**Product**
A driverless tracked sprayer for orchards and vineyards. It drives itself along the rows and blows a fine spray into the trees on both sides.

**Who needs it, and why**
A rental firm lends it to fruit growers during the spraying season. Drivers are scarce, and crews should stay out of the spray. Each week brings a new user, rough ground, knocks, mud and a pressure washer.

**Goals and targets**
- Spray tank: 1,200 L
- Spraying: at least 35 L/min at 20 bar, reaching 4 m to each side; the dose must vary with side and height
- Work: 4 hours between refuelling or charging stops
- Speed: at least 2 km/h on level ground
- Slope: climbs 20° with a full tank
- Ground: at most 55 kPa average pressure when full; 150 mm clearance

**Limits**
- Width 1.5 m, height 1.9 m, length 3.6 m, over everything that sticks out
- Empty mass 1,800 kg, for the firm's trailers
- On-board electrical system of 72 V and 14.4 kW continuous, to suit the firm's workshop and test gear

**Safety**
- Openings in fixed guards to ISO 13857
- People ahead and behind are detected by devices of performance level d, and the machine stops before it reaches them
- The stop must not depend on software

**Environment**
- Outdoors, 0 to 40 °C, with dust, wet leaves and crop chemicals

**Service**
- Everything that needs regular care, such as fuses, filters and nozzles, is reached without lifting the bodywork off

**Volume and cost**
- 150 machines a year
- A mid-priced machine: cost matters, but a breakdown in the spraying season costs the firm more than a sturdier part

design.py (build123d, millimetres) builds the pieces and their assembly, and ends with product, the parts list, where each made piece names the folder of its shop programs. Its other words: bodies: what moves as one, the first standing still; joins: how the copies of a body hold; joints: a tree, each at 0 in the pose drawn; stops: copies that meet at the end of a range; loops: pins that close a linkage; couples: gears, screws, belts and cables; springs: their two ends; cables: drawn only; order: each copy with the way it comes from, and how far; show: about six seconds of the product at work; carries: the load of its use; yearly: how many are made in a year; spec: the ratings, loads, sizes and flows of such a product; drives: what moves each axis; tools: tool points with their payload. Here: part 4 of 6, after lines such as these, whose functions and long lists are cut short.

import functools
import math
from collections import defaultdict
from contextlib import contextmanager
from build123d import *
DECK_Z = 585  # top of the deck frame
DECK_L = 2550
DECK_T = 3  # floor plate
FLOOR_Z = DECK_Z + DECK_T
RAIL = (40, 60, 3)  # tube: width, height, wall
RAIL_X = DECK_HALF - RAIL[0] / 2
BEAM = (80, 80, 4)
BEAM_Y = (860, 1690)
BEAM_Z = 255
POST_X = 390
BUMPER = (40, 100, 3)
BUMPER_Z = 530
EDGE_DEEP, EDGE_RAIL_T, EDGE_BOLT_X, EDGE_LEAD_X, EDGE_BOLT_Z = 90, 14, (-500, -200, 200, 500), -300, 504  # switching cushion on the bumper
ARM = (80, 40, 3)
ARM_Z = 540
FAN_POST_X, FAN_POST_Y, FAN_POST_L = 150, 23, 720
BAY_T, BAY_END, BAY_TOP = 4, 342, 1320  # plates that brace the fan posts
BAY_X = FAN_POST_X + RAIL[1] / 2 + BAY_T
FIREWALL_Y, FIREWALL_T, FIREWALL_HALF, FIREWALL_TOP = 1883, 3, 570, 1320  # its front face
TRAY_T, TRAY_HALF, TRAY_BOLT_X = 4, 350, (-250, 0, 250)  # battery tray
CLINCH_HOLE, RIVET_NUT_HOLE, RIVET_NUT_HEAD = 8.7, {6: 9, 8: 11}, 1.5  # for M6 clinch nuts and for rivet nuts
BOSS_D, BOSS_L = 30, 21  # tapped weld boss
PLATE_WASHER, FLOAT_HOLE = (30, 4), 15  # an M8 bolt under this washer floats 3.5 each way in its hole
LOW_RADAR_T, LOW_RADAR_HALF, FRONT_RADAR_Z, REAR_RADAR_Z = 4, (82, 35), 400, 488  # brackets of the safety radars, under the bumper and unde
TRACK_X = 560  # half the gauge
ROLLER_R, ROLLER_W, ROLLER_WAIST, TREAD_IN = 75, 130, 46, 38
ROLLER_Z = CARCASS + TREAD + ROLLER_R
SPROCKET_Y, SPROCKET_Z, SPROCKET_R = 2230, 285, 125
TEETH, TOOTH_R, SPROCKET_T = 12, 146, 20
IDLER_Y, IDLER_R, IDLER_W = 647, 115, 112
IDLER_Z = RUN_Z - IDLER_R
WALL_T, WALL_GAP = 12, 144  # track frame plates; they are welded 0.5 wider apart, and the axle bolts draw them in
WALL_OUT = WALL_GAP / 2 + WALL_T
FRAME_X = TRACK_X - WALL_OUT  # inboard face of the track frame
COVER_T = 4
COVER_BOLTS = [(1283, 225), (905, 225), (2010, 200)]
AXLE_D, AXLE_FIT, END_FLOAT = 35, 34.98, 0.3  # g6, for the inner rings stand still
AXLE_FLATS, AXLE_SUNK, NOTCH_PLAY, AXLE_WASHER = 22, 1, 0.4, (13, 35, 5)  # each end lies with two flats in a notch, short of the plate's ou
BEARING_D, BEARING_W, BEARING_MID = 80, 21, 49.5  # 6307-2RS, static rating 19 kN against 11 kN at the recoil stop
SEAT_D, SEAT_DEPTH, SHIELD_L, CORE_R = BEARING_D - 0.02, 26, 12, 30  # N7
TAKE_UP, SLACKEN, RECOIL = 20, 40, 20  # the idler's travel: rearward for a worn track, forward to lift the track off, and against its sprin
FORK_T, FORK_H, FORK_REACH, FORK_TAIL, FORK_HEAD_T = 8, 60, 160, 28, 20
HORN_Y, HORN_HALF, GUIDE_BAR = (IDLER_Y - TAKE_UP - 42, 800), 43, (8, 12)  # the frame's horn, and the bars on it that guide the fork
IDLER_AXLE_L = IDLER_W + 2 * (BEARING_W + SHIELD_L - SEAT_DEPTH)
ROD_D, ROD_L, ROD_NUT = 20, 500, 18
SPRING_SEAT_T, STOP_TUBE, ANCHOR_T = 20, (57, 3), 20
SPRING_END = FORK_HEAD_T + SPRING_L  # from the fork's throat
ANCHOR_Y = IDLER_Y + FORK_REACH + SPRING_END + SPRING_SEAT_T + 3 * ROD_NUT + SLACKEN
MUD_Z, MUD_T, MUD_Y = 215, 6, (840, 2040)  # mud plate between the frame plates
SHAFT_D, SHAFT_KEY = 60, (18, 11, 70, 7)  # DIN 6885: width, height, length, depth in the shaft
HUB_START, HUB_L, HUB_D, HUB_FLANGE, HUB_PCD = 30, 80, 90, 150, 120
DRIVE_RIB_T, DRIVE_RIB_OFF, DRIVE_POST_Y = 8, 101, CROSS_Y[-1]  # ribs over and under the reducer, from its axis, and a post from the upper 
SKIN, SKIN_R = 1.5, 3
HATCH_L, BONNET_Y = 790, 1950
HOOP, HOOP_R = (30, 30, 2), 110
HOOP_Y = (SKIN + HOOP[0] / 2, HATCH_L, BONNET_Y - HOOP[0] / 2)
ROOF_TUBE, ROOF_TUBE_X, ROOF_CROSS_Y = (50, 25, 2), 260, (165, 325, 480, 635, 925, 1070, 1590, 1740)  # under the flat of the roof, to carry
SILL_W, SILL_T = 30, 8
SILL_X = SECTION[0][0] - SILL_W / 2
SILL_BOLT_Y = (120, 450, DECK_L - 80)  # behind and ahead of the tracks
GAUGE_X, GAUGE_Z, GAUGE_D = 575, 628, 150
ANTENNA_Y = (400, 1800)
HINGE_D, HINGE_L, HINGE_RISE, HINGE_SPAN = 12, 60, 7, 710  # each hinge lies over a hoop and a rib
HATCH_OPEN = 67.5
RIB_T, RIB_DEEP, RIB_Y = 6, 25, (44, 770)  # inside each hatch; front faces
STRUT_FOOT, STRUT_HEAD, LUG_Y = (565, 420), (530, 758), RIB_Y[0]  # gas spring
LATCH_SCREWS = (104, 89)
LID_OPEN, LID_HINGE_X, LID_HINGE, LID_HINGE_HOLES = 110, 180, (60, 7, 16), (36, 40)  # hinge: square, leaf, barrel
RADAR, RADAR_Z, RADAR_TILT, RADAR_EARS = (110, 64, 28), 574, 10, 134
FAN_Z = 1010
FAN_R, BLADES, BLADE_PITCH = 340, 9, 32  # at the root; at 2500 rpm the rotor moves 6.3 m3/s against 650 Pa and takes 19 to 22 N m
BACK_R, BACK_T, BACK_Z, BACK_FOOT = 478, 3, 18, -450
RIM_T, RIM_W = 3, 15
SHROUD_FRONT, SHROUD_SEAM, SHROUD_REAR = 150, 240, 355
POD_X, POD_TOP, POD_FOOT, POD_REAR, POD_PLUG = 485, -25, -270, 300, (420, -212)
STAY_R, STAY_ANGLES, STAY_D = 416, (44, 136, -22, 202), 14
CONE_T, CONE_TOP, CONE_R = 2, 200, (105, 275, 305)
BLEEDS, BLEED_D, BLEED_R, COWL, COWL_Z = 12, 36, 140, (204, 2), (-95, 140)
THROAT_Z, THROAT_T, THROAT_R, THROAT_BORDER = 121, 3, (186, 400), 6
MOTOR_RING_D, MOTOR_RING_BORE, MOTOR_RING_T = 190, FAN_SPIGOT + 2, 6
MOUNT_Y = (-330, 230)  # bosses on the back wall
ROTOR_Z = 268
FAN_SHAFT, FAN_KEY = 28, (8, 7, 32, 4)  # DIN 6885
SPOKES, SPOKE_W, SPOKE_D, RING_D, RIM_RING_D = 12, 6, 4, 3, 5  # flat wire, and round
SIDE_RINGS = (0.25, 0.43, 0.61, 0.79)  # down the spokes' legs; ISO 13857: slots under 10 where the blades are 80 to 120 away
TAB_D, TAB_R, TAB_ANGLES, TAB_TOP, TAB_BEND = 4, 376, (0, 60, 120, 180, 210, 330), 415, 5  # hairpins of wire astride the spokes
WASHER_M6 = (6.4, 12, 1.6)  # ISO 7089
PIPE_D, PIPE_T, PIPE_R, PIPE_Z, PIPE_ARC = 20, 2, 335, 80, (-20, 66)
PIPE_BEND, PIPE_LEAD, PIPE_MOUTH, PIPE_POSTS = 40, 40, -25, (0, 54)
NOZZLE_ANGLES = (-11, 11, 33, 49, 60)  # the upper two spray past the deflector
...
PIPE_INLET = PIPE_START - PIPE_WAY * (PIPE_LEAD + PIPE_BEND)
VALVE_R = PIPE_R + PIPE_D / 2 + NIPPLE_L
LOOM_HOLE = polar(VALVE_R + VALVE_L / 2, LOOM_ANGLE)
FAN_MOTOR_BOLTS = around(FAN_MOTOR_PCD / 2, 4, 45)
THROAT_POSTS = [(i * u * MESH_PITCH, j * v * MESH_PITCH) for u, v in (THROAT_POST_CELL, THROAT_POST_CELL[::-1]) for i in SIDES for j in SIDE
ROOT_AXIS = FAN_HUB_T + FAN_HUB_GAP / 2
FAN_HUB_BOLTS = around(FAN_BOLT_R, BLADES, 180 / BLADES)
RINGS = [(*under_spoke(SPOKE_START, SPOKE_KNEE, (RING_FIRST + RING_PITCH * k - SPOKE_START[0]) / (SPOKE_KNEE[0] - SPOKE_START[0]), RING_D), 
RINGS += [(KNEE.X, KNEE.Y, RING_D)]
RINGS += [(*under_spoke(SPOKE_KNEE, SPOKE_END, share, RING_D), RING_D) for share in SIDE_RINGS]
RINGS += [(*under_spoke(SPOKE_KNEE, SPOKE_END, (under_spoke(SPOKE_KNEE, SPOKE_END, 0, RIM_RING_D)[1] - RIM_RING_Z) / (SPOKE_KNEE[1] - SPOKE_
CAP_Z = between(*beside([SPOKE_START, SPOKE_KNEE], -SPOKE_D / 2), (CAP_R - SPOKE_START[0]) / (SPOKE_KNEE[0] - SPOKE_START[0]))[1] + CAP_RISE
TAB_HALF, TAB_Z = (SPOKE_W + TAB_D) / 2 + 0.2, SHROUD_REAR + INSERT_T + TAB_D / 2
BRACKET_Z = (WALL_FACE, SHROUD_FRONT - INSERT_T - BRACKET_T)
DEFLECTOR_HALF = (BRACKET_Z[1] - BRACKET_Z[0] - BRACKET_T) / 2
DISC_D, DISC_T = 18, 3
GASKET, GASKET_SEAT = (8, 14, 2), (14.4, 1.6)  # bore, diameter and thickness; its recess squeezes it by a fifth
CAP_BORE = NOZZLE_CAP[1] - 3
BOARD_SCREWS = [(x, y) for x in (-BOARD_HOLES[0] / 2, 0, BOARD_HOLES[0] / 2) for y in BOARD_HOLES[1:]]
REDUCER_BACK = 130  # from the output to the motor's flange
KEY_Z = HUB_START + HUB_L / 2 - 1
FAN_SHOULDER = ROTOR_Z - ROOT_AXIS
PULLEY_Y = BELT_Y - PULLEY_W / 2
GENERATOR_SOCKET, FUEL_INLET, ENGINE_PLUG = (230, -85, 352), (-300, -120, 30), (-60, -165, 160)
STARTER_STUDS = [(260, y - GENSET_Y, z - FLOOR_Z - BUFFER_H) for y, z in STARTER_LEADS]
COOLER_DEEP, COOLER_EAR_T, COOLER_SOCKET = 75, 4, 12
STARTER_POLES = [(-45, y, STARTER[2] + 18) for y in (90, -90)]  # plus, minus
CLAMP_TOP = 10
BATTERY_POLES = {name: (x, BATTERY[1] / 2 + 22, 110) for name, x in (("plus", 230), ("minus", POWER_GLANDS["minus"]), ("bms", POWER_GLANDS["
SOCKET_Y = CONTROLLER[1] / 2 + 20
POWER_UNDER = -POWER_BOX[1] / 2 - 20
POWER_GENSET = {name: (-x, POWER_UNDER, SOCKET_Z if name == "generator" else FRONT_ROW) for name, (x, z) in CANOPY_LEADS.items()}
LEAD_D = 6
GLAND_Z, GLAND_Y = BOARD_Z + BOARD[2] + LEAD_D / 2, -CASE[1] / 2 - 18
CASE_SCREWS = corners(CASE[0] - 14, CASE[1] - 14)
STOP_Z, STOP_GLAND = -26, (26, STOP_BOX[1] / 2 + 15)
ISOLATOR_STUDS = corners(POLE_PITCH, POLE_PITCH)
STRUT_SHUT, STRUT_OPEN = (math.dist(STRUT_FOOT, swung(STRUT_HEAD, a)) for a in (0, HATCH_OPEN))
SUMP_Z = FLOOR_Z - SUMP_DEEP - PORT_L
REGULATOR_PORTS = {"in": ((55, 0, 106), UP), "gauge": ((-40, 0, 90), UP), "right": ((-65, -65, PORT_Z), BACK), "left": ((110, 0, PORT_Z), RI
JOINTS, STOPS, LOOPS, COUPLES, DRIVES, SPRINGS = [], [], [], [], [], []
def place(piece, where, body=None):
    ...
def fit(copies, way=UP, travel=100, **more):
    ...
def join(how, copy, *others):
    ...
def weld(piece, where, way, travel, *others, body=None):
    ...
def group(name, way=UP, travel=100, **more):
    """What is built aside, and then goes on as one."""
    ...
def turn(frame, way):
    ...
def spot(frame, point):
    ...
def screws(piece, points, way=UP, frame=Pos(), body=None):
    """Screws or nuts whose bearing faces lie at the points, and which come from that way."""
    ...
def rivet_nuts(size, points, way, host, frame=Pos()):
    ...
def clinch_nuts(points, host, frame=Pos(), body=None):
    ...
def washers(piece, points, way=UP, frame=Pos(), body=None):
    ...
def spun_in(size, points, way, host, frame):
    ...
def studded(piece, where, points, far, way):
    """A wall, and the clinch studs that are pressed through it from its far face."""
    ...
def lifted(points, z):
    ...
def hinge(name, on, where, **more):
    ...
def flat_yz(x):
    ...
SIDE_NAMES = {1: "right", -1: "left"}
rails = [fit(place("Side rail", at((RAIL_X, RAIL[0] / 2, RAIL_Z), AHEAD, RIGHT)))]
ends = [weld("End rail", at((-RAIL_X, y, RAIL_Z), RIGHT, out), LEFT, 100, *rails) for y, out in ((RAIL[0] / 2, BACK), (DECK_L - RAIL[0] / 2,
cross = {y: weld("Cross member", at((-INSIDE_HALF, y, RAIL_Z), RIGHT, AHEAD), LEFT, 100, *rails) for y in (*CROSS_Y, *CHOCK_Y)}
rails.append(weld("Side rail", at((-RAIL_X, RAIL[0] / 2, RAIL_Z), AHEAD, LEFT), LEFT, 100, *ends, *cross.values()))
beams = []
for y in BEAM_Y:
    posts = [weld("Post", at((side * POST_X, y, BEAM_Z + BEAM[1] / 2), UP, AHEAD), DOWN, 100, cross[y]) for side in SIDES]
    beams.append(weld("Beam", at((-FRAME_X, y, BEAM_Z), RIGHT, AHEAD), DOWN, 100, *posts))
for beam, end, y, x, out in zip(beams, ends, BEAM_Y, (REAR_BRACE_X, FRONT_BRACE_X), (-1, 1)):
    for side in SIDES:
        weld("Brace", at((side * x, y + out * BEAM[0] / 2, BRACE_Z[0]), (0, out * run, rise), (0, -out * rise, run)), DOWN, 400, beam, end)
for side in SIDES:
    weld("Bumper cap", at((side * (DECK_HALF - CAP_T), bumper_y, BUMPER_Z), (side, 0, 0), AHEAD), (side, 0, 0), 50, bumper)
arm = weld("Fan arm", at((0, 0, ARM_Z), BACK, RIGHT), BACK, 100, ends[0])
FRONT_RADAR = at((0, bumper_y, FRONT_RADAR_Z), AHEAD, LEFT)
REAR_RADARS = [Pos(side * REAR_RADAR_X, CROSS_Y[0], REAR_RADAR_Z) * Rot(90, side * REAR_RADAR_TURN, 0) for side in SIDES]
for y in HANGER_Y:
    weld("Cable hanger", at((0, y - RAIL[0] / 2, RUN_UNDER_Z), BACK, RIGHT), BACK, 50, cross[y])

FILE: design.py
for side, post in zip(SIDES, posts):
    x = side * TRACK_X
    drive_post = weld("Drive post", at((side * POST_X, DRIVE_POST_Y, DECK_Z - RAIL[1] - DRIVE_POST_L), UP, AHEAD), DOWN, 100, cross[DRIVE_POST_Y])
    with group(f"{SIDE_NAMES[side]} track frame", (side, 0, 0), 300):
        inner = fit(place("Inner frame plate", flat_yz(x - side * (WALL_OUT - WALL_T / 2) - WALL_T / 2)))
        ribs = [weld(f"{name} drive rib", at((side * FRAME_X, 0, SPROCKET_Z + end * (DRIVE_RIB_OFF + DRIVE_RIB_T / 2) - side * DRIVE_RIB_T / 2), (0, 0, side), AHEAD), (-side, 0, 0), 50, inner) for name, end in (("Upper", 1), ("Lower", -1))]
        mud = weld("Mud plate", Pos(x, 0, MUD_Z), (side, 0, 0), 50, inner)
        anchor = weld("Anchor", at((x, ANCHOR_Y + ANCHOR_T, IDLER_Z), BACK, RIGHT), UP, 150, inner, mud)
        outer = weld("Outer frame plate", flat_yz(x + side * (WALL_OUT - WALL_T / 2) - WALL_T / 2), (side, 0, 0), 50, mud, anchor)
        for plate, way in ((inner, side), (outer, -side)):
            for end in SIDES:
                weld("Guide bar", Pos(0, 0, IDLER_Z + end * (FORK_H + GUIDE_BAR[1] + 1) / 2) * flat_yz(x - way * (WALL_GAP - GUIDE_BAR[0]) / 2 - GUIDE_BAR[0] / 2), (way, 0, 0), 20, plate)
        for y, z in COVER_BOLTS:
            weld("Boss", at((x + side * WALL_OUT, y, z), (side, 0, 0)), (side, 0, 0), 50, outer)
    join("weld", inner, *beams)
    join("weld", ribs[0], post, drive_post)
with group("deck", UP, 100):
    deck = join("weld", fit(place("Deck plate", Pos(0, 0, DECK_Z))), *ends, *cross.values())
    clinch_nuts(lifted(DECK_NUTS, DECK_Z), deck)
for side, rail in zip(SIDES, rails):
    for y in STRAP_Y:
        weld("Strap lug", at((side * EYE_X, y, DECK_Z), DOWN, (side, 0, 0)), DOWN, 70, rail, deck)
    post = weld("Fan post", at((side * FAN_POST_X, FAN_POST_Y, FLOOR_Z), UP, AHEAD), UP, 100, deck)
    with group(f"{SIDE_NAMES[side]} bay wall", (side, 0, 0), 100):
        studs = RIGHT_BAY_STUDS if side > 0 else LEFT_BAY_STUDS
        join("weld", studded(f"{SIDE_NAMES[side].title()} bay wall", flat_yz(side * (BAY_X - BAY_T / 2) - BAY_T / 2), studs, BAY_T * (side < 0), (0, 0, side)), post, deck)
chocks = []
for y, way in zip(CHOCK_Y, (AHEAD, BACK)):
    for x in [side * x for x in BEAD_X for side in SIDES]:
        where = at((x, y, FLOOR_Z), UP, way)
        chocks.append((weld("Firewall post" if way == BACK and abs(x) == BEAD_X[1] else "Tank chock", where, UP, 100, deck), where))
with group("firewall", AHEAD, 100):
    join("weld", studded("Firewall", at((0, FIREWALL_Y, 0), BACK, RIGHT), FIREWALL_STUDS, FIREWALL_T, DOWN), deck, "Firewall post-1", "Firewall post-2")
PANEL = at((0, PANEL_Y, 0), BACK, RIGHT)
weld("Switch panel", PANEL * Pos(0, 0, DECK_T), UP, 100, deck)
for y, beam in zip(BEAM_Y, beams):
    rivet_nuts(8, [(x, y, BEAM_Z - BEAM[1] / 2) for x in TRAY_BOLT_X], DOWN, beam)
rivet_nuts(6, lifted(STOP_EARS, ARM_Z - ARM[1] / 2), DOWN, arm)
fit([place("Deck grommet", Pos(x, y, FLOOR_Z)) for x, y in DECK_GROMMETS], UP, 20)
fit([place("Deck grommet", at((x, y - RAIL[0] / 2 - DECK_T, RUN_UNDER_Z), BACK)) for x in HANGER_X for y in HANGER_Y], BACK, 20)
for post, where in chocks:
    join("glue", fit(place("Tank pad", where * at(((RAIL[0] + PAD[1]) / 2, 0, CHOCK_L - PAD[2]), UP, AHEAD)), turn(where, RIGHT), 30), post)

EDGE = at((0, DECK_L + BUMPER[0], BUMPER_Z), AHEAD, LEFT)
fit(place("Wall grommet", at((EDGE_LEAD_X, DECK_L, EDGE_BOLT_Z), BACK)), BACK, 20)
fit([place("Safety edge rail", EDGE), place("Safety edge", EDGE)], AHEAD, 50)
fit([place("Bolt M8x16", at((x, DECK_L + BUMPER[0] - BUMPER[2], EDGE_BOLT_Z), BACK)) for x in EDGE_BOLT_X], BACK, BUMPER[0] + 20)


# ---------------------------------------------------------------- 2: running gear
def build_wheel(name, piece, where, width, carrier=None):
    """A wheel on two sealed 6307 bearings, with its axle and mud shields."""
    hinge(name, carrier or "frame", where, axis=RIGHT)
    rim = fit(place(piece, where, name))
    faces = [where * at((0, 0, end * (width / 2 - SEAT_DEPTH)), (0, 0, end)) for end in SIDES]
    for face in faces:
        fit([join("press", place("Bearing outer ring", face, name), rim), place("Bearing inner ring", face, carrier)], turn(face, UP), 30)
    fit(place(f"{piece} axle", where, carrier), turn(where, UP), 160)
    for face in faces:
        fit(place("Mud shield", face * Pos(0, 0, BEARING_W + END_FLOAT / 2), carrier), turn(face, UP), 20)
    return rim


WHEELS = {}
for side, name in SIDE_NAMES.items():
    out, inboard, track = (side, 0, 0), (-side, 0, 0), f"Track-{1 if side > 0 else 2}"
    drive, rotor, slide, fork, adjuster, locker = (f"{name} {part}" for part in ("sprocket", "motor", "tensioner", "fork", "adjusting nut", "locking nut"))
    flange = at((side * FRAME_X, SPROCKET_Y, SPROCKET_Z), out, AHEAD)
    motor = at((side * TRAVEL_MOTOR_X, SPROCKET_Y - REDUCER_BACK, SPROCKET_Z), UP, AHEAD)
    unit = fit([place("Reducer case", flange), place("Reducer output", flange, drive), place("Travel motor", motor), place("Travel brake", motor), place("Travel rotor", motor, rotor)], path=[[-side * 170, 0, 0], [0, 0, -400]])
    screws("Bolt M12x30", lifted(REDUCER_BOLTS, WALL_T), UP, flange)
    fit(place("Key 18x11x70", flange * at((SHAFT_D / 2 - SHAFT_KEY[3], 0, KEY_Z), RIGHT, UP), drive), AHEAD, 30)
    with group(drive, out, 150):
        fit(place("Sprocket hub", flange * Pos(0, 0, HUB_START), drive))
        sprocket = fit(place("Sprocket", flange * Pos(0, 0, HUB_START + SPROCKET_FACE), drive), out, 50)
        screws("Bolt M12x35", lifted(SPROCKET_BOLTS, HUB_START + SPROCKET_FACE + SPROCKET_T), UP, flange, drive)
    fit(place("End plate", flange * Pos(0, 0, HUB_START + HUB_L), drive), out, 50)
    screws("Bolt M16x40", [(0, 0, HUB_START + HUB_L + END_PLATE_T)], UP, flange, drive)  # the key carries the torque; set with thread-locking compound
    hinge(drive, "frame", flange, axis=RIGHT)
    hinge(rotor, "frame", motor, axis=AHEAD)
    COUPLES.append({"follows": rotor, "drive": drive, "ratio": 60 * side, "between": [unit[4], unit[1]], "unit": True})
    DRIVES.append({"joint": drive, "by": [unit[2], unit[4]], "rated": 915, "peak": 1300, "speed": 300, "brake": True})
    WHEELS[drive] = sprocket

    for k, (y, z) in enumerate(ROLLER_AXES, 1):
        wheel_name, where = f"{name} roller {k}", at((side * TRACK_X, y, z), out, UP)
        with group(wheel_name, path=[(0, 0, -200)] if z == ROLLER_Z else [(0, 0, 110), (side * 300, 0, 0)]):
            WHEELS[wheel_name] = build_wheel(wheel_name, "Roller", where, ROLLER_W)
        for end in SIDES:
            washers("Axle washer", [(0, 0, end * WALL_OUT)], (0, 0, end), where)
            screws("Bolt M12x30", [(0, 0, end * (WALL_OUT + AXLE_WASHER[2]))], (0, 0, end), where)
        COUPLES.append({"follows": wheel_name, "drive": drive, "between": [WHEELS[wheel_name], sprocket], "belt": track})

    hub = at((side * TRACK_X, IDLER_Y, IDLER_Z), out, AHEAD)
    throat = at((side * TRACK_X, IDLER_Y + FORK_REACH, IDLER_Z), AHEAD, RIGHT)
    nut_at = [SPRING_END + SPRING_SEAT_T + k * ROD_NUT + SLACKEN * (k > 1) + ANCHOR_T * (k > 2) for k in range(4)]  # a jammed pair behind the seat, and one on each side of the anchor
    with group(slide, BACK, 720):  # the spring is set in a press, and stays shut in between fork and seat
        head = fit(place("Fork head", throat, fork))
        for end in SIDES:
            weld("Fork arm", hub * Pos(0, 0, end * (IDLER_AXLE_L + FORK_T) / 2 - FORK_T / 2), BACK, 20, head, body=fork)
        with group(f"{name} rod", BACK, ROD_L):
            screw = fit(place("Tension rod", throat * Pos(0, 0, ROD_L - ROD_NUT), slide))
            collar = weld("Nut M20", throat * Pos(0, 0, -ROD_NUT), BACK, 25, screw, body=slide)
        spring = fit(place("Recoil spring", throat * Pos(0, 0, FORK_HEAD_T)), AHEAD, ROD_L)
        with group(f"{name} spring seat", AHEAD, ROD_L):
            seat = fit(place("Spring seat", throat * Pos(0, 0, SPRING_END), slide))
            tube = weld("Stop tube", throat * Pos(0, 0, FORK_HEAD_T + RECOIL), BACK, 20, seat, body=slide)
            nuts = [weld("Nut M20", throat * Pos(0, 0, nut_at[0]), AHEAD, 20, seat, body=slide)]
        nuts += [fit(place("Nut M20", throat * Pos(0, 0, z), body), AHEAD, 200) for z, body in zip(nut_at[1:], (slide, adjuster))]
        with group(f"{name} idler", BACK, 200):
            idler = build_wheel(f"{name} idler", "Idler", hub, IDLER_W, fork)
    for end in SIDES:
        face = hub * at((0, 0, end * (IDLER_AXLE_L / 2 + FORK_T)), (0, 0, end))
        bush = fit(place("Guide bush", face, fork), turn(face, UP), 20)
        screws("Bolt M12x45", [(0, 0, GUIDE[-1][1])], UP, face, fork)
    run_off, anchor, a_turn = ROD_L - ROD_NUT - nut_at[3] + 1, f"Anchor-{track[-1]}", 360 / PITCH[ROD_D]
    nuts.append(fit(place("Nut M20", throat * Pos(0, 0, nut_at[3]), locker), path=[(0, run_off, 0), (0, 0, 200)]))
    along = {"at": spot(hub, (0, 0, 0)), "axis": AHEAD}
    JOINTS[:0] = [{"name": slide, "type": "slide", "on": "frame", "moves": slide, "range": [-TAKE_UP, SLACKEN], "after": {adjuster: -SLACKEN * a_turn, locker: TAKE_UP * a_turn}, "holds_by": [nuts[2], anchor], **along},
                  {"name": fork, "type": "slide", "on": slide, "moves": fork, "range": [0, RECOIL], **along},
                  {"name": adjuster, "type": "screw", "on": slide, "moves": adjuster, "pitch": PITCH[ROD_D], "range": [-SLACKEN * a_turn, 0], **along},
                  {"name": locker, "type": "screw", "on": slide, "moves": locker, "pitch": PITCH[ROD_D], "range": [0, run_off * a_turn], "comes_out": True, **along}]
    STOPS += [{"joint": slide, "at": -TAKE_UP, "between": [bush, f"Inner frame plate-{track[-1]}"]}, {"joint": slide, "at": SLACKEN, "between": [nuts[2], anchor]},
              {"joint": fork, "at": 0, "between": [head, collar]}, {"joint": fork, "at": RECOIL, "between": [head, tube]}]
    SPRINGS.append({"copy": spring, "from": [fork, spot(throat, (0, 0, FORK_HEAD_T))], "to": [slide, spot(throat, (0, 0, SPRING_END))]})
    COUPLES.append({"follows": f"{name} idler", "drive": drive, "between": [idler, sprocket], "belt": track})
    fit(place("Track", flat_yz(side * TRACK_X)), in_place="wound")
    cover = flat_yz(side * (TRACK_X + WALL_OUT + BOSS_L))
    fit(place(f"{name.title()} track cover", cover), out, 100)
    screws("Button screw M10x20", lifted(COVER_BOLTS, side * COVER_T), (0, 0, side), cover)

# ---------------------------------------------------------------- 3: battery, generator set and controls
TRAY_Z = BEAM_Z - BEAM[1] / 2 - RIVET_NUT_HEAD
with group("battery", path=[(0, 0, -180), (0, -1800, 0)]):  # on a low trolley from behind, and then jacked up
    fit(place("Battery tray", Pos(0, 0, TRAY_Z)))
    fit(place("Battery", Pos(0, BATTERY_Y, TRAY_Z)))
    screws("Bolt M8x20", lifted(BATTERY_BOLTS, TRAY_Z - TRAY_T), DOWN)
    screws("Lock nut M8", lifted(BATTERY_BOLTS, TRAY_Z + 5))
screws("Bolt M8x25", lifted(TRAY_BOLTS, TRAY_Z - TRAY_T), DOWN)


def mount(piece, frame, pattern, flange):
    copy = fit(place(piece, frame), turn(frame, UP), 30)
    screws("Lock nut M6", lifted(corners(*pattern), flange), UP, frame)
    return copy


def nuts_under_deck(points):
    """They are passed in from the side, between the frame and the track."""
    for x, y in points:
        fit(place("Lock nut M10", at((x, y, DECK_Z), DOWN)), path=[(0, 0, -90), (math.copysign(600, x), 0, 0)])


def build_case(case, board, frame):
    with group(board.lower(), turn(frame, UP), 30):
        fit(place(case, frame))
        fit(place(board, frame * Pos(0, 0, BOARD_Z)), turn(frame, UP), 60)
        screws("Pan screw M3x6", lifted(BOARD_SCREWS, BOARD_Z + BOARD[2]), UP, frame)
        fit(place("Case lid", frame * Pos(0, 0, CASE[2])), turn(frame, UP), 20)
        screws("Pan screw M4x12", lifted(CASE_SCREWS, CASE[2] + 3), UP, frame)
    screws("Lock nut M6", lifted(corners(*CASE_EARS), 4), UP, frame)


POWER = at((0, FIREWALL_Y, POWER_BOX_Z), AHEAD, LEFT)
NAVIGATION = at(station(NAVIGATION_AT, FIREWALL_Y), AHEAD, RIGHT)
DOSING = at((-BAY_X, *DOSING_AT), LEFT, UP)
TRAVEL_CONTROLLERS = {side: at((side * TRAVEL_MOTOR_X, FIREWALL_Y, TRAVEL_CONTROLLER_Z), AHEAD, LEFT) for side in SIDES}
BAY_CONTROLLERS = [at((-BAY_X, y, BAY_CONTROLLER_Z), LEFT, AHEAD) for y in BAY_CONTROLLER_Y]
REGULATOR = at((BAY_X, *REGULATOR_AT), RIGHT, AHEAD)
mount("Power box", POWER, POWER_BOX_HOLES, 4)
for frame in [*TRAVEL_CONTROLLERS.values(), *BAY_CONTROLLERS]:
    mount("Motor controller", frame, CONTROLLER_HOLES, 7)
build_case("Navigation case", "Navigation board", NAVIGATION)
build_case("Case", "Dosing board", DOSING)

GENSET = Pos(0, GENSET_Y, FLOOR_Z + BUFFER_H)
FUEL, STARTER_PLACE = Pos(FUEL_X, FUEL_TANK_Y, FLOOR_Z), Pos(*STARTER_AT, FLOOR_Z)
fit([place("Rubber mount", Pos(x, y, FLOOR_Z)) for x, y in GENSET_MOUNTS], UP, 40)
nuts_under_deck(GENSET_MOUNTS)
fit([place("Engine", GENSET), place("Alternator", GENSET)], UP, 900)
screws("Bolt M10x20", lifted(GENSET_MOUNTS, FLOOR_Z + BUFFER_H + 8))
COOLER, CANOPY_FACE = at((COOLER_X, CANOPY_Y[1] + SKIN, COOLER_Z), AHEAD, LEFT), at((0, CANOPY_Y[1] + SKIN, 0), BACK, RIGHT)
with group("canopy", UP, 900):
    canopy = fit(place("Canopy", Pos()))
    clinch_nuts(lifted(CANOPY_LID_SCREWS, FLOOR_Z + CANOPY_H), canopy)
    with group("canopy front", AHEAD, 30):
        front = join("weld", fit(place("Canopy front", CANOPY_FACE)), canopy)
        clinch_nuts([(-x, z, 0) for x, z in CANOPY_DOOR_SCREWS], front, at((0, CANOPY_Y[1], 0), AHEAD, LEFT))
    weld("Right canopy end", flat_yz(CANOPY_X[1]), RIGHT, 30, canopy, front)
    weld("Left canopy end", at((CANOPY_X[0], sum(CANOPY_Y), 0), LEFT, BACK), LEFT, 30, canopy, front)
screws("Bolt M6x10", lifted(CANOPY_EARS, FLOOR_Z + SKIN))
fit([place("Large canopy grommet" if name == "generator" else "Canopy grommet", at(station(lead, CANOPY_Y[0] - SKIN), BACK)) for name, lead in CANOPY_LEADS.items()], BACK, 20)
fit(place("Large canopy grommet", at((CANOPY_X[1] + SKIN, *STARTER_WAY), RIGHT)), RIGHT, 20)
with group("canopy door", AHEAD, 150):
    fit(place("Canopy door", CANOPY_FACE * Pos(0, 0, -SKIN)))
    fit(place("Cooling fan", COOLER), BACK, 30)
    screws("Button screw M6x16", lifted(COOLER_BOLTS, SKIN), UP, COOLER)
    screws("Lock nut M6", lifted(COOLER_BOLTS, -COOLER_EAR_T), DOWN, COOLER)
screws("Button screw M6x12", lifted(CANOPY_DOOR_SCREWS, -SKIN), DOWN, CANOPY_FACE)
fit(place("Canopy lid", Pos(0, 0, FLOOR_Z + CANOPY_H + SKIN)), UP, 400)
screws("Bolt M6x10", lifted(CANOPY_LID_SCREWS, FLOOR_Z + CANOPY_H + 2 * SKIN))
ISOLATOR_PLACE, KEY_SWITCH, FRONT_STOP = (at((x, PANEL_Y, z), AHEAD, LEFT) for x, z in [(ISOLATOR_X, ISOLATOR_Z), *SWITCHES])
isolator = fit([place("Isolator", ISOLATOR_PLACE), place("Isolator handle", ISOLATOR_PLACE, "isolator")], AHEAD, 100)
screws("Button screw M6x20", lifted(corners(*ISOLATOR_HOLES), 5), UP, ISOLATOR_PLACE)
screws("Lock nut M6", lifted(corners(*ISOLATOR_HOLES), -DECK_T), DOWN, ISOLATOR_PLACE)
key_switch = fit([place("Key switch", KEY_SWITCH), place("Switch key", KEY_SWITCH, "key")], AHEAD, 60)
front_stop = fit([place("Front stop", FRONT_STOP), place("Front stop button", FRONT_STOP, "front stop button")], AHEAD, 60)
fit([place("Panel nut M22", frame * at((0, 0, -DECK_T), DOWN)) for frame in (KEY_SWITCH, FRONT_STOP)], BACK, 50)
hinge("isolator", "frame", ISOLATOR_PLACE, holds_by=isolator)
hinge("key", "frame", KEY_SWITCH, holds_by=key_switch)
JOINTS.append({"name": "front stop button", "type": "slide", "on": "frame", "moves": "front stop button", "at": spot(FRONT_STOP, (0, 0, 0)), "axis": BACK, "range": [0, 5], "holds_by": front_stop})
fit(place("Fuel tank", FUEL), UP, 800)
screws("Bolt M6x12", lifted(FUEL_EARS, FLOOR_Z + 4))
starter = fit(place("Starter battery", STARTER_PLACE), UP, 800)
fit(place("Battery clamp", at((*STARTER_AT, FLOOR_Z), UP, AHEAD)), UP, 800)
screws("Bolt M6x12", lifted(CLAMP_EARS, FLOOR_Z + CLAMP_DRAW + 2))
for piece, pole in zip(("Fused pole clamp", "Pole clamp"), STARTER_POLES):
    join("clamp", fit(place(piece, STARTER_PLACE * Pos(pole)), UP, 30), starter)
STOP = Pos(0, STOP_Y, ARM_Z - ARM[1] / 2 - RIVET_NUT_HEAD)
button = STOP * at((0, -STOP_BOX[1] / 2, STOP_Z), BACK)
stop_unit = fit([place("Stop box", STOP), place("Stop button", button, "stop button")], DOWN, 80)
screws("Button screw M6x20", lifted(STOP_EARS, STOP.position.Z - 3), DOWN)
JOINTS.append({"name": "stop button", "type": "slide", "on": "frame", "moves": "stop button", "at": spot(button, (0, 0, 0)), "axis": AHEAD, "range": [0, 5], "holds_by": stop_unit})


# ---------------------------------------------------------------- 4: pump and tank
def key_on(frame, shoulder, length, body):
    fit(place("Key 8x7x32", frame * at((FAN_SHAFT / 2 - FAN_KEY[3], 0, shoulder + length / 2 - 1), RIGHT, UP), body), turn(frame, RIGHT), 15)


def end_bolt(frame, z, body):
    fit(place("End washer", frame * Pos(0, 0, z), body), turn(frame, UP), 20)
    screws("Bolt M10x25", [(0, 0, z + END_WASHER_T)], UP, frame, body)


PUMP, PUMP_MOTOR = Pos(PUMP_X, 0, PUMP_Z), Pos(0, 0, PUMP_MOTOR_Z)
MACHINES = {piece: frame * at((0, 0, 0), AHEAD, UP) for piece, frame in (("Pump motor", PUMP_MOTOR), ("Pump", PUMP))}
shafts = [fit([place(piece, frame), place(f"{piece} shaft", MACHINES[piece], piece.lower())], UP, 900) for piece, frame in zip(MACHINES, (PUMP_MOTOR, PUMP))]
with group("slot plate", AHEAD, 60):
    slot_plate = fit(place("Slot plate", MACHINES["Pump motor"] * Pos(0, 0, SLOT_PLATE_Y)))
    for x, y in SLOT_PLATE_EARS:
        weld("Slot plate spacer", MACHINES["Pump motor"] * Pos(x, y, PUMP_MOTOR_FACE), BACK, 20, slot_plate)
screws("Button screw M6x25", lifted(SLOT_PLATE_EARS, SLOT_PLATE_Y + SLOT_PLATE[1]), UP, MACHINES["Pump motor"])
fit(place("Belt shield", at((0, SHIELD_Y, FLOOR_Z), BACK, RIGHT)), path=[(0, 42, 0), (700, 0, 0)])
screws("Bolt M6x10", lifted(SHIELD_EARS, FLOOR_Z + GUARD_T))
pulleys = []
for (piece, axis), pulley, aside in zip(MACHINES.items(), ("Motor pulley", "Pump pulley"), (-700, 450)):
    body = piece.lower()
    key_on(axis, PULLEY_Y, PULLEY_W, body)
    pulleys.append(fit(place(pulley, axis * Pos(0, 0, BELT_Y), body), path=[(0, PULLEY_W, 0), (aside, 0, 0)]))
    end_bolt(axis, PULLEY_Y + PULLEY_W, body)
    hinge(body, "frame", axis * Pos(0, 0, BELT_Y))
screws("Bolt M10x20", lifted(feet(PUMP_FEET, PUMP_X), DECK_Z), DOWN)
screws("Bolt M10x30", lifted(feet(PUMP_MOTOR_FEET), FLOOR_Z + 10))
screws("Lock nut M10", lifted(feet(PUMP_MOTOR_FEET), DECK_Z), DOWN)
belt = fit(place("V-belt", at((0, BELT_Y, PUMP_MOTOR_Z), AHEAD, (PUMP_X, 0, PUMP_Z - PUMP_MOTOR_Z))), in_place="wound")  # laid over the pulleys with the motor slid in
COUPLES.append({"follows": "pump", "drive": "pump motor", "between": pulleys[::-1], "belt": belt})
DRIVES.append({"joint": "pump motor", "by": shafts[0], "rated": 25.5, "peak": 60, "speed": 9000})  # 4 kW at 1500 rpm, 535 rpm at the pump
GUARD_FACE = at((0, GUARD_Y[1] + GUARD_T, FLOOR_Z), BACK, RIGHT)
with group("belt guard", LEFT, 450):
    guard = fit(place("Belt guard", Pos(0, 0, FLOOR_Z)))
    weld("Belt guard face", GUARD_FACE, AHEAD, 30, guard)
    clinch_nuts([(*LAP_SCREW, FLOOR_Z + BELT_GUARD_H - GUARD_T)], guard)
with group("belt cover", RIGHT, 450):
    weld("Belt cover face", GUARD_FACE, AHEAD, 30, fit(place("Belt cover", Pos(0, 0, FLOOR_Z))))
screws("Bolt M6x10", [*lifted(GUARD_EARS, FLOOR_Z + GUARD_T), (*LAP_SCREW, FLOOR_Z + BELT_GUARD_H + GUARD_T)])
mount("Regulator", REGULATOR, REGULATOR_EARS, 5)

TANK = Pos(0, TANK_Y, FLOOR_Z)
PORTS = [TANK * at((x, y - PORT_L, z), BACK, RIGHT) for x, y, z in TANK_PORTS]
SUMP, NECK, FILTER = at((0, TANK_Y + SUMP_Y, SUMP_Z), DOWN, RIGHT), TANK * Pos(0, NECK_Y, NECK_H), Pos(*FILTER_AT, FLOOR_Z)
with group("tank", UP, 900):
    tank = fit(place("Rear tank", TANK))
    front = weld("Front tank", TANK, AHEAD, 50, tank)
    for port, piece, travel in zip([*PORTS, SUMP], ("Return nozzle", "Level sensor", "Sump elbow"), (160, 30, 30)):
        weld("Tank boss", port, turn(port, UP), 30, tank)
        fit(place(piece, port), turn(port, UP), travel)
    weld("Lid ring", NECK, UP, 30, front)
    join("rests", fit(place("Basket", NECK), UP, 280), "Lid ring-1")
    fit(place("Lid", NECK), UP, 30)
fit(place("Suction filter", FILTER), UP, 900)
screws("Button screw M6x16", lifted(FILTER_EARS, FLOOR_Z + FILTER_FOOT_T))
with group("drain valve", DOWN, 30):
    fit(place("Drain valve", FILTER * Pos(0, 0, -DECK_T)))
    fit(place("Union gasket", FILTER * Pos(0, 0, -FILTER_SPIGOT - (UNION_SEAT + UNION_GASKET[2]) / 2)), UP, 30)
for y in STRAP_Y:
    with group(f"strap at {y}", UP, 900):
        strap = fit(place("Tank strap", Pos(0, y, FLOOR_Z)))
        for side in SIDES:
            weld("Strap eye", Pos(side * EYE_X, y, FLOOR_Z + EYE_Z), (side, 0, 0), 30, strap)
screws("Cap screw M10x110", lifted(STRAP_SCREWS, FLOOR_Z + EYE_Z + EYE_L))  # they take up 15 more or less, for the moulding's scatter
LOW_RADARS = [seat * Pos(0, 0, LOW_RADAR_T) for seat in (FRONT_RADAR, *REAR_RADARS)]
for frame in LOW_RADARS:
    fit(place("Safety radar", frame), turn(frame, UP), 30)
    screws("Button screw M6x20", lifted(RADAR_HOLES, 4), UP, frame)
    screws("Lock nut M6", lifted(RADAR_HOLES, -LOW_RADAR_T), DOWN, frame)

# ---------------------------------------------------------------- 5: the fan unit, built on a bench
FAN = at((0, 0, FAN_Z), BACK, RIGHT)


def radial(side, angle, r):
    """On a spray pipe: z points away from the fan's axis, x toward the back wall."""
    x, y = polar(1, angle)
    return FAN * at((side * r * x, r * y, PIPE_Z), (side * x, y, 0), DOWN)

with group("fan unit", BACK, 600):
    wall = fit(place("Back wall", FAN * Pos(0, 0, BACK_Z)))
    weld("Rim", FAN * Pos(0, 0, WALL_FACE - RIM_W / 2), AHEAD, 50, wall)
    for side in SIDES:
        for y in MOUNT_Y:
            weld("Boss", FAN * at((side * FAN_POST_X, y, BACK_Z), DOWN), AHEAD, 50, wall)
    weld("Motor cowl", FAN * Pos(0, 0, COWL_Z[0]), AHEAD, 150, wall)
    cone = weld("Air cone", FAN * at((0, 0, CONE_TOP), DOWN, RIGHT), BACK, 100, wall)
    weld("Motor ring", FAN * Pos(0, 0, CONE_TOP + CONE_T), BACK, 50, cone)
    weld("Trough", Pos(0, 2 - SHROUD_FRONT, FAN_Z), BACK, 200, wall)
    fit([place("Wall grommet", FAN * Pos(x, y, WALL_FACE)) for x, y in both_sides([LOOM_HOLE])], BACK, 20)
    fan_motor = fit([place("Fan motor", FAN), place("Fan motor rotor", FAN, "fan")], AHEAD, 350)
    screws("Bolt M10x25", lifted(FAN_MOTOR_BOLTS, CONE_TOP + CONE_T + MOTOR_RING_T), UP, FAN)
    for side, name in SIDE_NAMES.items():
        with group(f"{name} spray pipe", BACK, 250):
            pipe = fit(place(f"{name.title()} spray pipe", FAN))
            (x, y), (u, v) = polar(PIPE_R, PIPE_ARC[1]), polar(1, PIPE_ARC[1] + 90)
            weld("Pipe cap", FAN * at((side * x, y, PIPE_Z), (side * u, v, 0)), turn(FAN, (side * u, v, 0)), 20, pipe)
            post_places = [(side * x, y) for x, y in (polar(PIPE_R, a) for a in PIPE_POSTS)]
            for x, y in post_places:
                weld("Pipe post", FAN * Pos(x, y, WALL_FACE), AHEAD, 20, pipe)
            for a in NOZZLE_ANGLES:
                weld("Nipple", radial(side, a, PIPE_R + PIPE_D / 2), turn(radial(side, a, 0), UP), 20, pipe)
            for a in NOZZLE_ANGLES:
                seat = VALVE_L + NOZZLE_L  # the G1/4 threads are sealed, and hold their valves' angle, by anaerobic sealant that isn't drawn
                for piece, r in (("PWM valve", 0), ("Nozzle body", VALVE_L), ("Nozzle gasket", seat - (GASKET_SEAT[1] + GASKET[2]) / 2), ("Nozzle disc", seat), ("Nozzle cap", seat + DISC_T - CAP_BORE)):
                    fit(place(piece, radial(side, a, VALVE_R + r)), turn(radial(side, a, 0), UP), 25)
        screws("Bolt M8x16", lifted(post_places, BACK_Z), DOWN, FAN)
        join("crimp", fit(place("Hose coupling", FAN * at((side * PIPE_INLET.X, PIPE_INLET.Y, PIPE_MOUTH), DOWN)), AHEAD, 30), pipe)  # its nut squeezes a cutting ring onto the pipe

    screws("Bolt M8x120", lifted(THROAT_POSTS, BACK_Z), DOWN, FAN)
    fit([place("Outlet guard post", FAN * Pos(x, y, WALL_FACE)) for x, y in THROAT_POSTS], BACK, 150)
    with group("outlet guard", BACK, 200):
        weld("Outlet guard hoop", FAN * Pos(0, 0, THROAT_Z + THROAT_T + RIM_W / 2), BACK, 30, fit(place("Outlet guard", FAN * Pos(0, 0, THROAT_Z))))
    screws("Lock nut M8", lifted(THROAT_POSTS, THROAT_Z + THROAT_T), UP, FAN)

    key_on(FAN, FAN_SHOULDER, 2 * ROOT_AXIS, "fan")
    with group("rotor", BACK, 150):
        fit(place("Fan hub", FAN * Pos(0, 0, FAN_SHOULDER), "fan"))
        fit([place("Blade", FAN * Pos(0, 0, ROTOR_Z) * Rot(0, 0, 360 * k / BLADES) * Rot(BLADE_PITCH, 0, 0), "fan") for k in range(BLADES)], BACK, 80)
        fit(place("Fan hub", FAN * at((0, 0, ROTOR_Z + ROOT_AXIS), DOWN, RIGHT), "fan"), BACK, 80)
        screws("Bolt M8x55", lifted(FAN_HUB_BOLTS, ROTOR_Z + ROOT_AXIS), UP, FAN, "fan")
        screws("Lock nut M8", lifted(FAN_HUB_BOLTS, FAN_SHOULDER), DOWN, FAN, "fan")
    end_bolt(FAN, ROTOR_Z + ROOT_AXIS, "fan")
    hinge("fan", "frame", FAN * Pos(0, 0, ROTOR_Z))
    DRIVES.append({"joint": "fan", "by": fan_motor, "rated": 23, "peak": 46, "speed": 15000})  # 6 kW at 2500 rpm

    brackets = [fit(place("Deflector bracket", FAN * Pos(0, 0, BRACKET_Z[0])), BACK, 20)]
    stays, stubs = [p[:2] for p in SHROUD_NUTS[:len(STAY_ANGLES)]], [p[:2] for p in FENDER_NUTS]
    washers("Plate washer", lifted(BRACKET_SCREWS + stays + stubs, BACK_Z), DOWN, FAN)
    washers("Plate washer", lifted(stays + stubs, WALL_FACE), UP, FAN)
    screws("Bolt M8x25", lifted(BRACKET_SCREWS, BACK_Z - PLATE_WASHER[1]), DOWN, FAN)
    screws("Lock nut M8", lifted(BRACKET_SCREWS, BRACKET_Z[0] + BRACKET_T), UP, FAN)
    with group("shroud", BACK, 400):
        shroud = fit(place("Shroud", FAN))
        spun_in(8, SHROUD_NUTS, DOWN, shroud, FAN)
        spun_in(6, GUARD_SCREWS, UP, shroud, FAN)
        fender = weld("Fender", FAN, DOWN, 200, shroud)  # extrusion welded
        spun_in(8, FENDER_NUTS, DOWN, fender, FAN)
        for side, name in SIDE_NAMES.items():
            rivet_nuts(6, [(side * POD_PLUG[0], POD_PLUG[1], POD_REAR)], UP, weld(f"{name.title()} pod", FAN, (side, 0, 0.5), 200, shroud, fender), FAN)
        screws("Button screw M6x20", lifted(both_sides([POD_PLUG]), POD_REAR + RIVET_NUT_HEAD), UP, FAN)
        brackets.append(fit(place("Deflector bracket", FAN * Pos(0, 0, BRACKET_Z[1])), AHEAD, 20))
        screws("Bolt M8x16", lifted(BRACKET_SCREWS, BRACKET_Z[1]), DOWN, FAN)
    screws("Bolt M8x25", lifted(stubs, BACK_Z - PLATE_WASHER[1]), DOWN, FAN)
    for a, point in zip(STAY_ANGLES, stays):
        fit(place("Stay", FAN * Pos(*point, WALL_FACE + PLATE_WASHER[1])), turn(FAN, (*polar(1, 0 if a < 0 else 180 if a > 180 else a), 0)), 150)
    screws("Bolt M8x150", lifted(stays, BACK_Z - PLATE_WASHER[1]), DOWN, FAN)

    with group("guard", BACK, 250):  # resistance welded at the crossings
        ring = fit(place("Guard ring 1", FAN * Pos(0, 0, RINGS[0][1])))
        spokes = [weld("Spoke", FAN * Rot(0, 0, 360 * k / SPOKES), BACK, 150, ring) for k in range(SPOKES)]
        rings = [weld(f"Guard ring {k}", FAN * Pos(0, 0, z), AHEAD, 150, *spokes[k % 4::4]) for k, (r, z, d) in enumerate(RINGS[1:], 2)]
        weld("Guard cap", FAN * at((0, 0, CAP_Z), DOWN), BACK, 50, *spokes[::4])
        for a in TAB_ANGLES:
            weld("Guard tab", FAN * Rot(0, 0, a), turn(FAN, (*polar(1, a), 0)), 30, *rings[-1 - len(SIDE_RINGS):-1])
    washers("Washer M6", [(x, y, TAB_Z + TAB_D / 2) for x, y, z in GUARD_SCREWS], UP, FAN)
    screws("Button screw M6x16", [(x, y, TAB_Z + TAB_D / 2 + WASHER_M6[2]) for x, y, z in GUARD_SCREWS], UP, FAN)

    for side, name in SIDE_NAMES.items():
        body, (across, up) = f"{name} deflector", polar(1, DEFLECTOR_TILT)
        pivot = FAN * at((side * DEFLECTOR_PIVOT[0], DEFLECTOR_PIVOT[1], BRACKET_Z[1] - DEFLECTOR_HALF), (-side * across, up, 0), (0, 0, side))
        deflector = fit(place("Deflector", pivot, body), turn(pivot, AHEAD), 150)
        for end in SIDES:
            for y, carrier in ((0, None), (CLAMP_REACH, body)):
                screws("Bolt M8x16", [(end * (DEFLECTOR_HALF + BRACKET_T), y, 0)], (end, 0, 0), pivot, carrier)
                fit(place("Lock nut M8", pivot * at((end * (DEFLECTOR_HALF - DEFLECTOR_T), y, 0), (-end, 0, 0)), carrier), turn(pivot, (-end, 0, 0)), 20)
        hinge(body, "frame", pivot, axis=(0, side, 0), range=[-DEFLECTOR_SWING, DEFLECTOR_SWING], holds_by=[brackets[1], deflector])
fit([place("Bolt M10x20", at((side * FAN_POST_X, FAN_POST_Y - RAIL[0] / 2 + RAIL[2], FAN_Z + y), AHEAD)) for side in SIDES for y in MOUNT_Y], AHEAD, 62)

# ---------------------------------------------------------------- 6: the hood, welded on its hoops and lowered over all
HOOD = Pos(0, 0, DECK_Z)


def on_side(side, plane, y=0):
    """A plane of the right-hand side, or its like on the left, where x then points rearward."""
    return HOOD * Pos(0, y + plane.origin.Y) * Rot(0, 0, 90 - side * 90) * Pos(0, -plane.origin.Y) * Location(plane)


def from_below(frame):
    """The way up into the hood, and then outward against its skin."""
    return [turn(frame, (0, 0, -130)), (0, 0, -900)]


SONARS = {side: on_side(side, SONAR_PLANE) * Pos(0, 0, SKIN) for side in SIDES}
GAUGE = at((GAUGE_X, 0, DECK_Z + GAUGE_Z), BACK, RIGHT)
ANTENNAS = [HOOD * Pos(0, y, ROOF[1] + SKIN) for y in ANTENNA_Y]
NOSE = at((0, DECK_L, DECK_Z), AHEAD, LEFT)
with group("hood", UP, 1000):
    sills = [fit(place("Sill", HOOD * Pos(SILL_X, 0)))]
    hoops = [weld("Hoop", HOOD * Pos(0, y), UP, 50, *sills) for y in HOOP_Y]
    sills.append(weld("Sill", HOOD * at((-SILL_X, 0, SILL_T), DOWN, LEFT), DOWN, 50, *hoops))
    rear = weld("Rear panel", at((0, SKIN, DECK_Z), BACK, RIGHT), BACK, 50, hoops[0])
    roof_tubes = [weld(piece, HOOD * at((side * ROOF_TUBE_X, y + HOOP[0] / 2, ROOF_TUBE_Z), AHEAD, RIGHT), UP, 50, *pair) for piece, y, pair in (("Rear roof tube", HOOP_Y[0], hoops[:2]), ("Roof tube", HOOP_Y[1], hoops[1:])) for side in SIDES]
    for y in ROOF_CROSS_Y:
        weld("Roof cross tube", HOOD * at((ROOF_TUBE[0] / 2 - ROOF_TUBE_X, y, ROOF_TUBE_Z), RIGHT, AHEAD), UP, 50, *(roof_tubes[:2] if y < HATCH_L else roof_tubes[2:]))
    weld("Rear roof", HOOD * Pos(0, 0, ROOF[1]), UP, 50, *hoops[:2], *roof_tubes[:2])
    roof = weld("Roof", HOOD, UP, 100, *hoops[1:], *roof_tubes[2:])
    service = HOOD * Location(SERVICE_PLANE)
    with group("bonnet", UP, 100):
        bonnet = join("weld", fit(place("Bonnet", HOOD)), roof)
        clinch_nuts(lifted(BONNET_SCREWS, 0), bonnet, service)
    panels = [weld(f"{name.title()} side panel", HOOD, (side, 0, 0), 150, sill, roof) for (side, name), sill in zip(SIDE_NAMES.items(), sills)]
    o, u, n = CHEEK_PLANE.origin + CHEEK_PLANE.z_dir * SKIN, CHEEK_PLANE.x_dir, CHEEK_PLANE.z_dir
    for side, panel, where in zip(SIDES, panels, (Location(CHEEK_PLANE), at((-o.X, o.Y, o.Z), (n.X, -n.Y, -n.Z), (-u.X, u.Y, u.Z)))):
        weld("Cheek", HOOD * where, (side * n.X, n.Y, n.Z), 50, panel, bonnet)
    with group("nose", AHEAD, 50):
        clinch_nuts(lifted(NOSE_SCREWS + RADAR_SCREWS, 0), join("weld", fit(place("Nose", NOSE)), bonnet, *panels), NOSE)
    for (side, name), sill in zip(SIDE_NAMES.items(), sills):
        door, dish = f"{name} hatch", on_side(side, LATCH_PLANE, HATCH_Y)
        foot = (DECK_Z + SILL_T - spot(dish, (0, 0, CAM_Z + CAM_PLAY + KEEPER_T))[2]) / turn(dish, AHEAD)[2]
        weld("Keeper", dish * Pos(0, foot, CAM_Z + CAM_PLAY), UP, 50, sill)
        lug_y = LUG_Y - 0.5 if side > 0 else HOOP_Y[0] + HOOP[0] / 2
        weld("Foot lug", HOOD * at((side * STRUT_FOOT[0], lug_y, STRUT_FOOT[1]), (0, -side, 0), (side, 0, 0)), AHEAD, 50, hoops[0])
        with group(door, (side, 0, 0.7), 200):
            hatch = fit(place("Hatch", HOOD * Pos(0, HATCH_Y) * Rot(0, 0, 90 - side * 90), door))
            hatch_ribs = [weld("Hatch rib", HOOD * at((0, y - RIB_T * (side < 0), 0), (0, -side, 0), (side, 0, 0)), (-side, 0, -1), 50, hatch, body=door) for y in RIB_Y]
            (x, z), (dx, dz) = HATCH_TUBE_AT, polar(1, EAVES_ANGLE)
            weld("Hatch tube", HOOD * at((side * x, RIB_Y[0], z), AHEAD, (side * dx, 0, dz)), (-side, 0, -1), 50, hatch, *hatch_ribs, body=door)
        for end in SIDES:
            pin = (side * HINGE_AT[0], HATCH_Y + end * HINGE_SPAN / 2, HINGE_AT[1])
            fixed, moving = at(pin, (0, side, 0), (-side, 0, 0)), at(pin, (0, -side, 0), (side * math.cos(ROOF_SLOPE), 0, -math.sin(ROOF_SLOPE)))
            fit([join("weld", place("Roof hinge leaf", HOOD * fixed), "Rear roof-1"), join("weld", place("Hatch hinge leaf", HOOD * moving, door), hatch)], UP, 50)
        hinge(door, "frame", HOOD * Pos(pin), axis=(0, -side, 0), range=[0, HATCH_OPEN], after={f"{name} latch": 90})
    for side, name in SIDE_NAMES.items():  # after the powder coat
        door, latch, dish = f"{name} hatch", f"{name} latch", on_side(side, LATCH_PLANE, HATCH_Y)
        lock = fit([place("Latch dish", dish, door), place("Latch handle", dish, latch)], turn(dish, UP), 60)
        fit(place("Latch cam", dish, latch), path=from_below(dish))
        fit(place("Bolt M6x10", dish * at((0, 0, CAM_Z - 4), DOWN), latch), path=from_below(dish))
        screws("Tapping screw 3.5x9.5", lifted(corners(*LATCH_SCREWS), SKIN + 3), UP, dish, door)
        hinge(latch, door, dish, holds_by=lock)
        (fx, fz), (hx, hz) = STRUT_FOOT, STRUT_HEAD
        strut = HOOD * at((side * fx, LUG_Y + 6, fz), AHEAD, (side * (hx - fx), 0, hz - fz))
        gas = fit([place("Gas spring rod", strut, f"{name} strut"), place("Gas spring tube", strut, f"{name} strut tube")], AHEAD, 50)
        fit([place("Shoulder screw", HOOD * at((side * fx, LUG_Y - 0.5, fz), AHEAD)), place("Shoulder screw", HOOD * at((side * hx, LUG_Y, hz), AHEAD), door)], AHEAD, 30)
        hinge(f"{name} strut", "frame", strut)
        JOINTS.append({"name": f"{name} strut tube", "type": "slide", "on": f"{name} strut", "moves": f"{name} strut tube", "at": spot(strut, (0, 0, 0)), "axis": turn(strut, RIGHT), "range": [-5, STRUT_OPEN - STRUT_SHUT]})
        LOOPS.append({"between": [f"{name} strut tube", door], "at": spot(strut, (STRUT_SHUT, 0, 0)), "axis": AHEAD})
        STOPS.append({"joint": door, "at": HATCH_OPEN, "between": gas})
        fit(place("Sonar", SONARS[side]), turn(SONARS[side], UP), 50)
        fit(place("Panel nut M30", SONARS[side] * at((0, 0, -SKIN), DOWN)), path=from_below(SONARS[side]))
    fit(place("Gauge", GAUGE), BACK, 50)
    fit(place("Panel nut M18", GAUGE * at((0, 0, -SKIN), DOWN)), path=[(0, 120, 0), (-100, 0, 0), (0, 0, -900)])
    for frame in ANTENNAS:
        fit(place("Antenna", frame), UP, 50)
        screws("Panel nut M16", [(0, 0, -SKIN)], DOWN, frame)
    RADAR_PLACE = NOSE * Pos(0, RADAR_Z, SKIN)
    fit(place("Radar", RADAR_PLACE), AHEAD, 30)
    screws("Button screw M6x12", lifted(RADAR_SCREWS, SKIN + 4), UP, NOSE)
    lid_place, lid_up = service * Pos(0, 0, SKIN), turn(service, UP)
    dish = lid_place * Pos(0, LID_LATCH_Y) * Rot(0, 0, 180)
    with group("service lid", lid_up, 50):
        clinch_nuts(lifted(LID_SCREWS, 0), fit(place("Service lid", lid_place, "service lid")), lid_place, "service lid")
        lock = fit([place("Latch dish", dish, "service lid"), place("Latch handle", dish, "lid latch")], lid_up, 60)
        screws("Tapping screw 3.5x9.5", lifted(corners(*LATCH_SCREWS), SKIN + 3), UP, dish, "service lid")
    for side in SIDES:
        seat = lid_place * Pos(side * LID_HINGE_X, LID_HINGE_Y)
        fit(place("Hinge shim", seat), lid_up, 20)
        leaves = fit([place("Bonnet hinge leaf", seat * Pos(0, 0, SKIN)), place("Lid hinge leaf", seat * Pos(0, 0, SKIN), "service lid")], lid_up, 30)
    for points, body in ((BONNET_SCREWS, None), (LID_SCREWS, "service lid")):
        screws("Button screw M6x16", lifted(points, SKIN + LID_HINGE[1]), UP, lid_place, body)
    fit(place("Offset cam", dish, "lid latch"), path=from_below(dish))
    fit(place("Bolt M6x10", dish * at((0, 0, CAM_Z - 4), DOWN), "lid latch"), path=from_below(dish))
    hinge("service lid", "frame", seat * Pos(0, 0, SKIN + LID_HINGE[2] / 2), axis=RIGHT, range=[0, LID_OPEN], after={"lid latch": 90}, holds_by=leaves)
    hinge("lid latch", "service lid", dish, holds_by=lock)
    STOPS.append({"joint": "service lid", "at": LID_OPEN, "between": leaves})
hood_bolts = [(side * RAIL_X, y) for side in SIDES for y in SILL_BOLT_Y]
washers("Plate washer", lifted(hood_bolts, DECK_Z - RAIL[1]), DOWN)
screws("Bolt M8x75", lifted(hood_bolts, DECK_Z - RAIL[1] - PLATE_WASHER[1]), DOWN)
fit(place("Nose panel", NOSE * Pos(0, 0, SKIN)), AHEAD, 100)
screws("Button screw M6x12", lifted(NOSE_SCREWS, 2 * SKIN), UP, NOSE)


# ================================================================ cables and hoses
# 72 V source bus: battery (105 Ah, its own 250 A fuse), isolator on the switch panel and battery contactor; it meets the generator (200 A, 222 A peak) in the power box, by 70 mm2 cores.
# 72 V drive bus: fed from that junction only through two 300 A drive contactors in series, with mirror contacts, and their precharge. When they open, the running-down generator still has the battery for its load.
#   right and left travel motor, 3 kW, 47 A, 70 A peak: 80 A fuse, 2 x 16 mm2 to the controllers on the firewall, 3 x 16 mm2 and a Hall lead to the motor
#   right and left brake, 0.6 A: the controller's brake output comes back to the power box by its enable lead, passes two contacts of the safety relay, and goes to the brake by 2 x 0.75 mm2
#   fan motor, 6 kW, 90 A: 125 A fuse, 2 x 25 mm2 to the rear controller in the pump bay, 3 x 25 mm2 and a Hall lead to the motor
#   pump motor, 4 kW, 60 A: 80 A fuse, 2 x 25 mm2 to the front controller in the pump bay, 3 x 16 mm2 and a Hall lead to the motor
# 24 V rail: 20 A converter in the power box, fed from the isolator and woken by the key switch, in four fused branches
#   safety relay, contactor coils and three safety radars, 1.5 A: each radar's lead has supply, CAN and two safety channels, and the rear two are chained
#   cooling fan, 10 A, 2 x 1.5 mm2: it runs with the engine, and draws 0.6 m3/s through the canopy, which 18 kW warm by 25 K
#   navigation board, 1 A, twelve cores: radar, two RTK antennas, inertial sensor, two sonars and the radio, whose coax runs to the front antenna; CAN to radar, travel controllers, battery and dosing board;
#     it asks for the contactors and works starter and fuel solenoid by relays in the power box, and reads the stop circuit, oil pressure, head temperature and engine speed from there
#   dosing board, 3.1 A, 4 x 0.75 mm2 with CAN: ten valves of 0.3 A on two six-core leads, pressure and level sensors, CAN to the fan's and the pump's controller
#   on both boards every socket with CAN has its TVS array; the controllers' CAN leads end in JST PH plugs, and leads that carry 24 V in XH or VH
# 12 V rail: starter battery, fused 300 A at its pole, through the isolator's second pole to the starter, 25 mm2; start, fuel solenoid, oil switch, head sensor and speed pick-up by the engine lead from the power box
# Stop circuit: both red buttons, the safety edge and the safety radars, two channels each, lie on the safety relay in the power box. Its contacts carry both drive contactors' coils, the precharge, both brakes,
#   the enable inputs of all four controllers, the fuel solenoid and the dosing board's supply: with no software, the drives lose battery and generator alike, the brakes fall within 0.1 s, and valves and engine shut.
#   The radar on the nose slows the machine to 0.2 m/s within 4 m of an obstacle and halts it at 1.5 m; from that speed it stops in 25, within the edge's 60 of give.
#   The front safety radar sees the ground from 0.86 m and a body 300 high from 0.22 m; it trips at 1.5 m in a lane 1.6 m wide, and a stop from full speed takes 0.2 m.
#   The rear two cover 190 degrees, and trip 0.5 m from the tail, which swings at 0.5 m/s at most.
# Plugs, hose clips and the ties that hold the cables are not drawn
CABLES = []


def cable(d, *points, finish="black rubber"):
    """Straight runs between the points, joined by bends of a little over three diameters."""
    points, marks = [Vector(p) for p in points], []
    ways = [(b - a).normalized() for a, b in zip(points, points[1:])]
    marks.append((points[0], ways[0]))
    for corner, u, v in zip(points[1:], ways, ways[1:]):
        half = math.radians(u.get_angle(v)) / 2
        if half > 0.005:
            radius = 3.3 * d
            marks += [(corner - u * radius * math.tan(half), u), (corner + (v - u).normalized() * radius * (1 / math.cos(half) - 1), (u + v).normalized())][:1 + (half > 0.4)] + [(corner + v * radius * math.tan(half), v)]
    marks.append((points[-1], ways[-1]))
    CABLES.append({"d": d, "finish": finish, "through": [["frame", [round(c, 2) for c in p], [round(c, 4) for c in w]] for p, w in marks]})


def via(start, *moves):
    """Points from the start, each of which changes the named coordinates of the one before."""
    points = [tuple(start)]
    for move in moves:
        points.append(tuple(move.get(axis, old) for axis, old in zip("xyz", points[-1])) if isinstance(move, dict) else tuple(move))
    return points


def gland(frame, k):
    return spot(frame, (GLANDS[k], 1 - BOARD[1] / 2, GLAND_Z))


def socket(frame, x, end):
    return spot(frame, (x, end * SOCKET_Y, SOCKET_Z))


def power_gland(name, lead=0):
    """A gland's seal takes one cable, or three thin leads side by side."""
    return spot(POWER, (-POWER_GLANDS[name] - lead * (LEAD_D + 1), POWER_UNDER, SOCKET_Z))


def into_canopy(name):
    return via(spot(POWER, POWER_GENSET[name]), dict(z=CANOPY_LEADS[name][1]))


def regulator_port(name):
    return spot(REGULATOR, REGULATOR_PORTS[name][0])


ORANGE, HOSE = "orange rubber", "blue rubber"
ROOF_RUN_Z, BEHIND_BOX_Y = FLOOR_Z + TANK_H + 9, FIREWALL_Y - 7
poles = {name: Vector(pole) + Vector(0, BATTERY_Y, TRAY_Z) for name, pole in BATTERY_POLES.items()}
main_in, main_out, starter_out, starter_in = (spot(ISOLATOR_PLACE, (x, y, -ISOLATOR[1] - 20)) for x, y in ISOLATOR_STUDS)
for name, d in (("minus", 16), ("bms", LEAD_D)):
    cable(d, *via(poles[name], dict(y=CABLE_Y), power_gland(name)))
cable(16, *via(poles["plus"], dict(y=1990), dict(y=2250, z=RUN_UNDER_Z - 26), dict(y=ISOLATOR_GROMMETS[1][1]), dict(x=main_in[0]), dict(z=main_in[2]), main_in))
cable(16, *via(main_out, dict(y=ISOLATOR_GROMMETS[0][1]), dict(z=RUN_UNDER_Z), dict(x=POWER_GLANDS["plus"]), dict(y=CABLE_Y), power_gland("plus")))
end = spot(GENSET, GENERATOR_SOCKET)
cable(24, *via(*into_canopy("generator"), dict(y=2095), dict(x=end[0], z=end[2]), end), finish=ORANGE)
end = spot(GENSET, ENGINE_PLUG)
cable(LEAD_D, *via(*into_canopy("engine"), dict(y=2050), dict(x=end[0], z=end[2]), end))
end = spot(COOLER, (0, 0, -COOLER_DEEP - COOLER_SOCKET))
cable(8, *via(*into_canopy("cooler"), dict(y=2040), dict(z=1090), dict(x=CANOPY_X[1] - 40), dict(y=end[1] - 40), dict(x=end[0], z=end[2]), end))
plus, minus = (spot(STARTER_PLACE * Pos(pole), (0, 0, CLAMP_TOP)) for pole in STARTER_POLES)
beside_canopy, studs = CANOPY_X[1] + 36, [spot(GENSET, stud) for stud in STARTER_STUDS]
cable(9, *via(plus, dict(z=860), dict(x=starter_in[0], y=2390), dict(z=starter_in[2]), starter_in), finish="red rubber")
